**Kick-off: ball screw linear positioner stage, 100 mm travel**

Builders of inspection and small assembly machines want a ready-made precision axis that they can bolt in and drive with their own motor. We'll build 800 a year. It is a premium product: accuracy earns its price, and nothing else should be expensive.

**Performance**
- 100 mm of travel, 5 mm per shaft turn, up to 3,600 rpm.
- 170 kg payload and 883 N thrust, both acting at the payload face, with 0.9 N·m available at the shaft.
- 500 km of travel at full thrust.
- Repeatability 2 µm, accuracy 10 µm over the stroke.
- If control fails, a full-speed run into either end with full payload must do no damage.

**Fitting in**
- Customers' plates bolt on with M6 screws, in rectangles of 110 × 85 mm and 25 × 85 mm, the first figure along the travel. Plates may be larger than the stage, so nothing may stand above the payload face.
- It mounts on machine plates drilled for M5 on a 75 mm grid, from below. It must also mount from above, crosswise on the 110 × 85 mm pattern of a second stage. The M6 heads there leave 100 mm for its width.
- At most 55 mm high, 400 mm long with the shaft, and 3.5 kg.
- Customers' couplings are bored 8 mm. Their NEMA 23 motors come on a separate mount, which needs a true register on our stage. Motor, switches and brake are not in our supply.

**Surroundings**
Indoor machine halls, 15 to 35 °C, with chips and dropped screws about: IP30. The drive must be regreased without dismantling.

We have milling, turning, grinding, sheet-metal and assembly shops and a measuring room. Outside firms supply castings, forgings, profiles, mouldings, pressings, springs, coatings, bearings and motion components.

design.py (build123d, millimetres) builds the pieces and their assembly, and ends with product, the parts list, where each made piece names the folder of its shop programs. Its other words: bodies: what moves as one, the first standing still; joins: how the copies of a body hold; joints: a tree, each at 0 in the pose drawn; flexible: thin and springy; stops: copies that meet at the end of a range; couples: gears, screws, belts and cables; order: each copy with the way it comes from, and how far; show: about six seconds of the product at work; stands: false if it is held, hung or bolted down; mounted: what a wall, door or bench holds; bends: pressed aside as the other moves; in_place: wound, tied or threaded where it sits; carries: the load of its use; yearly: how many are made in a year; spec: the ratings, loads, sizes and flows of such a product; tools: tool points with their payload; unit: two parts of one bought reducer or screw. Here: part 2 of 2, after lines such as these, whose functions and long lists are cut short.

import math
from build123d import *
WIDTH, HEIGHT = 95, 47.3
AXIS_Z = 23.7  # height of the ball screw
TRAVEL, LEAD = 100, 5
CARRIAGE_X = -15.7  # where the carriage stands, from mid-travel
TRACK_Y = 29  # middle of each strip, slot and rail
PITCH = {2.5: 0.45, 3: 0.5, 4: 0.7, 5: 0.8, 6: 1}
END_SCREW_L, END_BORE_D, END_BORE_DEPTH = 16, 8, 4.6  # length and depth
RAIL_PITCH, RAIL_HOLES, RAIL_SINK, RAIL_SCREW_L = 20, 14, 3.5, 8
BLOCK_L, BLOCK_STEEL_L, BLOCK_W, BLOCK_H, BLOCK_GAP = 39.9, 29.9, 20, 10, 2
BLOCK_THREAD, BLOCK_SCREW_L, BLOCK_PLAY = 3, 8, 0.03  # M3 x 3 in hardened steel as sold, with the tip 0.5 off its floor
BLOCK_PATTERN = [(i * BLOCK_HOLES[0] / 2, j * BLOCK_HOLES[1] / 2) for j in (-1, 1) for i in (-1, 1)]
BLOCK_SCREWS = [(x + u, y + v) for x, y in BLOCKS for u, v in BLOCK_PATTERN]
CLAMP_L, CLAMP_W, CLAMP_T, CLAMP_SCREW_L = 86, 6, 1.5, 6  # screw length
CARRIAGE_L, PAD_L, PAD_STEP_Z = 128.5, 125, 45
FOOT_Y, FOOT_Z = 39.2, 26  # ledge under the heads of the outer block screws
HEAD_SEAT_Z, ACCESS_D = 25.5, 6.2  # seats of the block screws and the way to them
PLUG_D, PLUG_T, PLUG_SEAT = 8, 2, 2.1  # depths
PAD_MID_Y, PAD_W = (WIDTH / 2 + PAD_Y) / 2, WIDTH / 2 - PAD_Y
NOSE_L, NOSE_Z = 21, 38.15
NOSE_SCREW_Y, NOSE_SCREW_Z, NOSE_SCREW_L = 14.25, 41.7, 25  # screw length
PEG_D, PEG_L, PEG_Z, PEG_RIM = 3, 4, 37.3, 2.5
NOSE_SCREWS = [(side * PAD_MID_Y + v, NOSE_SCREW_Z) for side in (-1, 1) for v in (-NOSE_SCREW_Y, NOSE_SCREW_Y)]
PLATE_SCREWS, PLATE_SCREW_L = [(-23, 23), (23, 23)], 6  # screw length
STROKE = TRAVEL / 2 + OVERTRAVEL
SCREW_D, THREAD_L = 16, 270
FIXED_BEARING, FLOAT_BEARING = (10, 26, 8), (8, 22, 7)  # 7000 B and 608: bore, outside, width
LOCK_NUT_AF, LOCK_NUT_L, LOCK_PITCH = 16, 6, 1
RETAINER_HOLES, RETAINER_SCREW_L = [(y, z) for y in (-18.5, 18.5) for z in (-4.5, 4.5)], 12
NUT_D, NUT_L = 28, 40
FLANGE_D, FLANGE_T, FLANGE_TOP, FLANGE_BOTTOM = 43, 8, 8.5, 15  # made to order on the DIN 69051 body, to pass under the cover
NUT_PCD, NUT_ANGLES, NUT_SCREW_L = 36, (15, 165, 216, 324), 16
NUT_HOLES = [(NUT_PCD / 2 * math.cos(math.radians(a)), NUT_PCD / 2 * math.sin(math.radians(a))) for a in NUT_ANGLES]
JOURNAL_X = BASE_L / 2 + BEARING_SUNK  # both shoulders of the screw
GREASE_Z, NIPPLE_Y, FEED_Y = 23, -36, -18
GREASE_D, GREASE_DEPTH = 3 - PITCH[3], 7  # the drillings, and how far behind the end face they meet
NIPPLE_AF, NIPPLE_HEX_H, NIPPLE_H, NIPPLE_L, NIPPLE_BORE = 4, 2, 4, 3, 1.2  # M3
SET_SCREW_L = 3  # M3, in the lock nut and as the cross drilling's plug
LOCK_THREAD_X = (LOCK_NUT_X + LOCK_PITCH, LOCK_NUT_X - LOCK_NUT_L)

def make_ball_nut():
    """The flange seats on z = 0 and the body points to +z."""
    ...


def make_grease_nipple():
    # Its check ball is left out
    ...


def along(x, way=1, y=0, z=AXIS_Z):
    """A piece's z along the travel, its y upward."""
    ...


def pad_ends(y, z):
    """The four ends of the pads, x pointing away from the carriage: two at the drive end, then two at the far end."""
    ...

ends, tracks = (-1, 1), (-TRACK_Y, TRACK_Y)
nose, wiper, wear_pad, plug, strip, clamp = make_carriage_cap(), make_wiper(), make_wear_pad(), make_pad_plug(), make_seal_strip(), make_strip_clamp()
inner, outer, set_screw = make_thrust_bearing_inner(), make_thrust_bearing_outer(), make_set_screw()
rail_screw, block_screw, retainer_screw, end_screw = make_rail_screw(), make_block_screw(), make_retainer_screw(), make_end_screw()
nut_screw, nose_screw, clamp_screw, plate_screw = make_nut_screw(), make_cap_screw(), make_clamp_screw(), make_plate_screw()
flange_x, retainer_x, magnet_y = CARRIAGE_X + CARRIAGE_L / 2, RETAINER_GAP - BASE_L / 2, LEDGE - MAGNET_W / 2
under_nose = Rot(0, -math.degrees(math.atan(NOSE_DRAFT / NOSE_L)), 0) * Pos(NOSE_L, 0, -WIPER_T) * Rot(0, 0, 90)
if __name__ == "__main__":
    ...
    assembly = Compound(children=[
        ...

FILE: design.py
        *[Pos(CARRIAGE_X + x, y, HEAD_SEAT_Z) * block_screw for x, y in BLOCK_SCREWS],  # Block screw
        *[Pos(CARRIAGE_X + x, y, HEIGHT - PLUG_SEAT) * plug for x, y in BLOCK_SCREWS],  # Pad plug
        along(flange_x, -1) * make_ball_nut(),  # Ball nut-1
        *[along(flange_x + FLANGE_T, 1, y, AXIS_Z + z) * nut_screw for y, z in NUT_HOLES],  # Nut screw
        along(flange_x, 1, NIPPLE_Y, GREASE_Z) * make_grease_nipple(),  # Grease nipple-1
        Location((flange_x - GREASE_DEPTH, -FOOT_Y, GREASE_Z), (90, 0, 0)) * set_screw,  # Set screw-2
        *[place * wear_pad for place in pad_ends(TRACK_Y, PEG_Z)],  # Wear pad
        *[place * nose for place in pad_ends(PAD_MID_Y, NOSE_Z)],  # Carriage cap
        *[place * under_nose * wiper for place in pad_ends(PAD_MID_Y, NOSE_Z)],  # Wiper
        *[along(CARRIAGE_X + way * (CARRIAGE_L / 2 + NOSE_L), way, y, z) * nose_screw for way in ends for y, z in NOSE_SCREWS],  # Cap screw
    ])


def copies(name, last, first=1):
    return [f"{name}-{k}" for k in range(first, last + 1)]


def put(names, way, travel):
    return {"put": [names] if isinstance(names, str) else names, "from": way, "travel": travel}


def thread(male, d, pitch, start, end):
    return {"male": male, "d": d, "pitch": pitch, "from": start, "to": end}


def bearing_rings(name, k):
    return [f"{name} outer-{k}", f"{name} inner-{k}"]


def rail_screws(rail, half):
    """The screws in one half of a rail, with the carriage run over the other half."""
    first, run = rail * RAIL_HOLES + half * RAIL_HOLES // 2, (1 - 2 * half) * CARRIAGE_L / 2 - CARRIAGE_X
    moving = ["Carriage-1", *copies("Guide block", 4), *copies("Block screw", 16), "Set screw-2", "Grease nipple-1"]
    return {**put(copies("Rail screw", first + RAIL_HOLES // 2, first + 1), ABOVE, 45), "aside": {name: [run, 0, 0] for name in moving}}


ABOVE, BELOW, DRIVE_END, FAR_END, FRONT = [0, 0, 1], [0, 0, -1], [-1, 0, 0], [1, 0, 0], [0, -1, 0]
RANGE = [-STROKE - CARRIAGE_X, STROKE - CARRIAGE_X]
BALL_SCREW = f"ground ball screw and lightly preloaded nut 16 x 5, drag at most 0.03 N m, thread {THREAD_L} long, trimmed flange with grease inlet, 7.5 kN"
THRUST_BEARING = "angular contact ball bearing 7000 B 2RS, 10 x 26 x 8, 40 degrees, matched back to back, 5 kN"

product = {
    "name": "Ball screw linear positioner stage, 100 mm travel",
    "yearly": 800,
    "pieces": {
        "Base": {"folder": "base", "material": "aluminium 6063-T6", "finish": "natural anodised aluminium"},
        "Cover": {"folder": "cover", "material": "aluminium 6063-T6", "finish": "natural anodised aluminium"},
        "Carriage": {"folder": "carriage", "material": "aluminium 6063-T6", "finish": "natural anodised aluminium"},
        "Drive cap": {"folder": "drive_cap", "material": "aluminium 6061-T6", "finish": "#19171a anodised"},
        "Far cap": {"folder": "far_cap", "material": "aluminium 6061-T6", "finish": "#19171a anodised"},
        "End plate": {"folder": "end_plate", "material": "aluminium 5052-H32", "finish": "#19171a anodised"},
        "Retainer": {"folder": "retainer", "material": "steel C45", "finish": "blackened steel"},
        "Spacer": {"folder": "spacer", "material": "steel C45", "finish": "blackened steel"},
        "Lock nut": {"folder": "lock_nut", "material": "steel C45", "finish": "blackened steel", "threads": [thread(False, FIXED_BEARING[0], LOCK_PITCH, [0, 0, 0], [0, 0, LOCK_NUT_L])]},
        "Stop post": {"folder": "stop_post", "material": "aluminium 6061-T6", "finish": "aluminium"},
        "Shaft guard": {"folder": "shaft_guard", "material": "acetal (POM)", "finish": "black plastic"},
        "Bumper": {"folder": "bumper", "material": "TPU", "finish": "black rubber"},
        "Seal strip": {"folder": "seal_strip", "material": "stainless spring steel 301", "finish": "#9a8f92 stainless steel", "flexible": True},
        "Strip clamp": {"folder": "strip_clamp", "material": "steel C45", "finish": "blackened steel"},
        "Carriage cap": {"folder": "carriage_cap", "material": "PA6", "finish": "black plastic"},
        "Wiper": {"folder": "wiper", "material": "felt", "finish": "#b9aca4 felt"},
        "Wear pad": {"folder": "wear_pad", "material": "acetal (POM)", "finish": "white plastic"},
        "Pad plug": {"folder": "pad_plug", "material": "PA6", "finish": "#b4b2b8 plastic"},
        "Rail": {"bought": "profile rail miniature 9, 280 long", "material": "bearing steel", "finish": "ground steel", "grams": 106},
        "Guide block": {"bought": "profile rail block miniature 9, long, light preload, with oil reservoirs, 2.55 kN", "material": "bearing steel", "finish": "ground steel", "grams": 26,
                        "threads": [thread(False, 3, PITCH[3], [x, y, BLOCK_H], [x, y, BLOCK_H - BLOCK_THREAD]) for x, y in BLOCK_PATTERN]},
        "Ball screw": {"bought": BALL_SCREW, "material": "bearing steel", "finish": "bright steel", "grams": 430,
                       "threads": [thread(True, SCREW_D, LEAD, [0, 0, -THREAD_L / 2], [0, 0, THREAD_L / 2]), thread(True, FIXED_BEARING[0], LOCK_PITCH, [0, 0, LOCK_THREAD_X[1]], [0, 0, LOCK_THREAD_X[0]])]},
        "Ball nut": {"bought": BALL_SCREW, "material": "bearing steel", "finish": "grey steel", "grams": 140, "threads": [thread(False, SCREW_D, LEAD, [0, 0, -FLANGE_T], [0, 0, NUT_L - FLANGE_T])]},
        "Thrust bearing outer": {"bought": THRUST_BEARING, "material": "bearing steel", "finish": "ground steel", "grams": 14},
        "Thrust bearing inner": {"bought": THRUST_BEARING, "material": "bearing steel", "finish": "ground steel", "grams": 6},
        "Far bearing outer": {"bought": "BEARING 608"},
        "Far bearing inner": {"bought": "BEARING 608"},
        "Circlip": {"bought": "shaft circlip DIN 471 8 x 0.8, groove 7.6 x 0.9", "material": "spring steel", "finish": "blackened spring steel", "grams": 0.235, "flexible": True},
        "Dowel": {"bought": "hardened dowel pin 4 m6 x 12, steel, ISO 8734", "material": "hardened steel, 60 HRC", "finish": "ground steel", "grams": 1.18},
        "Magnet strip": {"bought": "self-adhesive magnetic strip 3 x 1.5, cut to 290", "material": "bonded ferrite", "finish": "#2b2628 plastic", "grams": 4.8},
        "Port plug": {"bought": "push-in blanking plug 9 mm, domed head 15", "material": "LDPE", "finish": "black plastic", "grams": 0.4},
        "Grease nipple": {"bought": "miniature grease nipple M3, funnel type, 4 across flats", "material": "brass", "finish": "brass", "grams": 0.5, "threads": [thread(True, 3, PITCH[3], [0, 0, 0], [0, 0, -NIPPLE_L])]},
        "Rail screw": {"bought": f"ISO4762 M3x{RAIL_SCREW_L}"},
        "Block screw": {"bought": f"ISO4762 M3x{BLOCK_SCREW_L}"},
        "Retainer screw": {"bought": f"ISO4762 M3x{RETAINER_SCREW_L}"},
        "End screw": {"bought": f"hexalobular socket head cap screw M4 x {END_SCREW_L}, T20, ISO 14579", "material": "steel 8.8", "finish": "zinc steel", "grams": 2.5,
                      "threads": [thread(True, 4, PITCH[4], [0, 0, 0], [0, 0, -END_SCREW_L])]},
        "Nut screw": {"bought": f"ISO4762 M4x{NUT_SCREW_L}"},
        "Cap screw": {"bought": f"ISO7380 M3x{NOSE_SCREW_L}", "finish": "stainless steel"},
        "Clamp screw": {"bought": f"ISO7380 M3x{CLAMP_SCREW_L}", "finish": "stainless steel"},
        "Plate screw": {"bought": f"ISO7380 M2.5x{PLATE_SCREW_L}", "finish": "stainless steel"},
        "Set screw": {"bought": f"brass set screw M3 x {SET_SCREW_L}, flat point", "material": "brass", "finish": "brass", "grams": 0.15, "threads": [thread(True, 3, PITCH[3], [0, 0, 0], [0, 0, -SET_SCREW_L])]},
    },
    "bodies": {
        "frame": ["Base-1"],
        "screw": ["Ball screw-1", *copies("Thrust bearing inner", 2), "Spacer-1", "Lock nut-1", "Set screw-1", "Far bearing inner-1", "Circlip-1"],
        "carriage": ["Carriage-1", "Ball nut-1", *copies("Nut screw", 4), "Grease nipple-1", "Set screw-2", *copies("Guide block", 4), *copies("Block screw", 16), *copies("Pad plug", 16),
                     *copies("Wear pad", 4), *copies("Carriage cap", 4), *copies("Wiper", 4), *copies("Cap screw", 8)],
    },
    "joins": [
        *[[name, "Base-1", "glue"] for name in copies("Magnet strip", 2)],
        *[[name, "Cover-1", "glue"] for name in copies("Magnet strip", 4, 3)],
        *[[name, "Base-1", "press"] for name in copies("Dowel", 4)],
        *[[name, "Drive cap-1", "press"] for name in [*copies("Stop post", 2), "Shaft guard-1"]],
        *[[name, "Far cap-1", "press"] for name in [*copies("Stop post", 4, 3), "Port plug-1"]],
        *[[f"Bumper-{k}", f"Stop post-{k}", "press"] for k in range(1, 5)],
        *[[f"Wiper-{k}", f"Carriage cap-{k}", "glue"] for k in range(1, 5)],
        *[[name, "Carriage-1", "press"] for name in copies("Wear pad", 4) + copies("Pad plug", 16)],
    ],
    "joints": [
        {"name": "shaft", "type": "hinge", "on": "frame", "moves": "screw", "at": [-JOURNAL_X - FIXED_BEARING[2], 0, AXIS_Z], "axis": DRIVE_END, "range": [v * 360 / LEAD for v in RANGE]},
        {"name": "travel", "type": "slide", "on": "frame", "moves": "carriage", "at": [CARRIAGE_X, 0, AXIS_Z], "axis": FAR_END, "range": RANGE},
    ],
    "couples": [{"follows": "travel", "drive": "shaft", "ratio": LEAD / 360, "between": ["Ball nut-1", "Ball screw-1"], "unit": True}],
    "stops": [{"joint": "travel", "at": RANGE[0], "between": ["Carriage-1", "Bumper-1"]}, {"joint": "travel", "at": RANGE[1], "between": ["Carriage-1", "Bumper-3"]}],
    "bends": [[f"Seal strip-{k}", name] for k in (1, 2) for name in ["Carriage-1", *[f"{piece}-{n}" for piece in ("Wear pad", "Carriage cap", "Wiper") for n in (k, k + 2)]]],
    # Sold as a bare axis: motor, coupling, switches, encoder and brake are options, so there is no drive, supply or cable.
    # The screw does not lock itself: the host's motor or the optional brake holds an axial load.
    "tools": [{"on": "Carriage-1", "at": [CARRIAGE_X, 0, HEIGHT], "payload_kg": 170}],
    "carries": [{"on": ["Carriage-1"], "newtons": 1668}],
    "stands": False,
    "mounted": ["Base-1"],
    # Every screw goes in with medium thread lock and is tightened at its step
    "order": [
        {"put": ["Base-1"]},
        put(copies("Magnet strip", 2), ABOVE, 15),
        # The blocks stay on their rails, and each pair is pushed against its shoulder while it is screwed
        {"group": "slide", "steps": [
            {"put": ["Carriage-1"]},
            *[{"group": f"guide {k}", "steps": [{"put": [f"Rail-{k}"]}, put(f"Guide block-{2 * k - 1}", DRIVE_END, 110), put(f"Guide block-{2 * k}", FAR_END, 140)]} for k in (1, 2)],
            put("@guide 1", BELOW, 25),
            put(copies("Block screw", 8), ABOVE, 40),
            put("@guide 2", BELOW, 25),
            put(copies("Block screw", 16, 9), ABOVE, 40),
            put("Set screw-2", FRONT, 15),
            put("Grease nipple-1", FAR_END, 15),
        ]},
        {"put": ["@slide"], "path": [[0, 0, 1.2], [300, 0, 0]]},  # in from the far end, then down into the seats
        # No stop is on yet, so the carriage runs clear of every rail screw. The near rail is pushed against its shoulder; the far rail then follows the carriage
        *[rail_screws(rail, half) for rail in (0, 1) for half in (0, 1)],
        put(copies("Wear pad", 2), DRIVE_END, 15),
        put(copies("Wear pad", 4, 3), FAR_END, 15),
        put(copies("Dowel", 2), DRIVE_END, 20),
        put(copies("Dowel", 4, 3), FAR_END, 20),
        put(["Ball nut-1", "Ball screw-1"], FAR_END, 345),
        {"group": "drive end", "steps": [
            {"put": ["Drive cap-1"]},
            put(bearing_rings("Thrust bearing", 2), FAR_END, 30),
            put(bearing_rings("Thrust bearing", 1), FAR_END, 25),
            put("Retainer-1", FAR_END, 15),
            put(copies("Retainer screw", 4), FAR_END, 20),
            put(copies("Stop post", 2), FAR_END, 15),
            put(copies("Bumper", 2), FAR_END, 20),
        ]},
        put("@drive end", DRIVE_END, 80),
        put(copies("End screw", 4), DRIVE_END, 35),
        {"group": "far end", "steps": [
            {"put": ["Far cap-1"]},
            put(copies("Stop post", 4, 3), DRIVE_END, 15),
            put(copies("Bumper", 4, 3), DRIVE_END, 20),
        ]},
        put("@far end", FAR_END, 50),
        put(copies("End screw", 8, 5), FAR_END, 25),
        put(bearing_rings("Far bearing", 1), FAR_END, 20),
        put("Circlip-1", FAR_END, 15),
        put("Spacer-1", DRIVE_END, 35),
        # The set screw is only started here. Once the lock nut is tight, a key reaches it from below through the housing, which overhangs the fixture
        {"group": "lock nut", "steps": [{"put": ["Lock nut-1"]}, put("Set screw-1", BELOW, 15)]},
        put("@lock nut", DRIVE_END, 30),  # a key in the screw's far end takes the torque
        put("Shaft guard-1", DRIVE_END, 30),
        # The bearings now set the screw's line. The nut's screws are started, the carriage is run to the far stop, and a straight driver tightens them through the far cap
        {"put": copies("Nut screw", 2), "path": [[25, 0, 0], [0, 0, 30]]},
        {"put": copies("Nut screw", 4, 3), "path": [[25, 0, 0], [0, 0, 45]]},
        {"group": "cover", "steps": [{"put": ["Cover-1"]}, put(copies("Magnet strip", 4, 3), ABOVE, 15)]},
        put("@cover", FAR_END, 320),
        put("End plate-1", FAR_END, 15),
        put(copies("Plate screw", 2), FAR_END, 15),
        put("Port plug-1", FAR_END, 15),
        {"put": copies("Seal strip", 2), "in_place": "threaded"},
        *[{"group": f"cap {k}", "steps": [{"put": [f"Carriage cap-{k}"]}, put(f"Wiper-{k}", BELOW, 10)]} for k in range(1, 5)],
        *[{"put": [f"@cap {k}"], "path": [[5 * way, 0, 0], [0, 0, 25]]} for k, way in ((1, -1), (2, -1), (3, 1), (4, 1))],
        put(copies("Cap screw", 4), DRIVE_END, 30),
        put(copies("Cap screw", 8, 5), FAR_END, 30),
        put(copies("Strip clamp", 2), ABOVE, 20),
        put(copies("Clamp screw", 4), ABOVE, 20),
        put(copies("Pad plug", 16), ABOVE, 10),
    ],
    "show": [{"move": {"shaft": (x - CARRIAGE_X) * 360 / LEAD}, "seconds": seconds} for x, seconds in ((-TRAVEL / 2, 1), (0, 1), (TRAVEL / 2, 1), (-TRAVEL / 2, 2), (CARRIAGE_X, 1))],
    "spec": {
        "size": [None, WIDTH, HEIGHT],
        "grams": 3000,
        "rpm": 3600,
        "ip": 30,
        "work": [{"drive": "shaft", "by": "motor", "out": "travel", "travel": TRAVEL, "newtons": 883, "rated": 900}],  # rated: N mm that the host's motor puts on the shaft
        "loads": [{"joint": "travel", "newtons": 883}],
    },
}
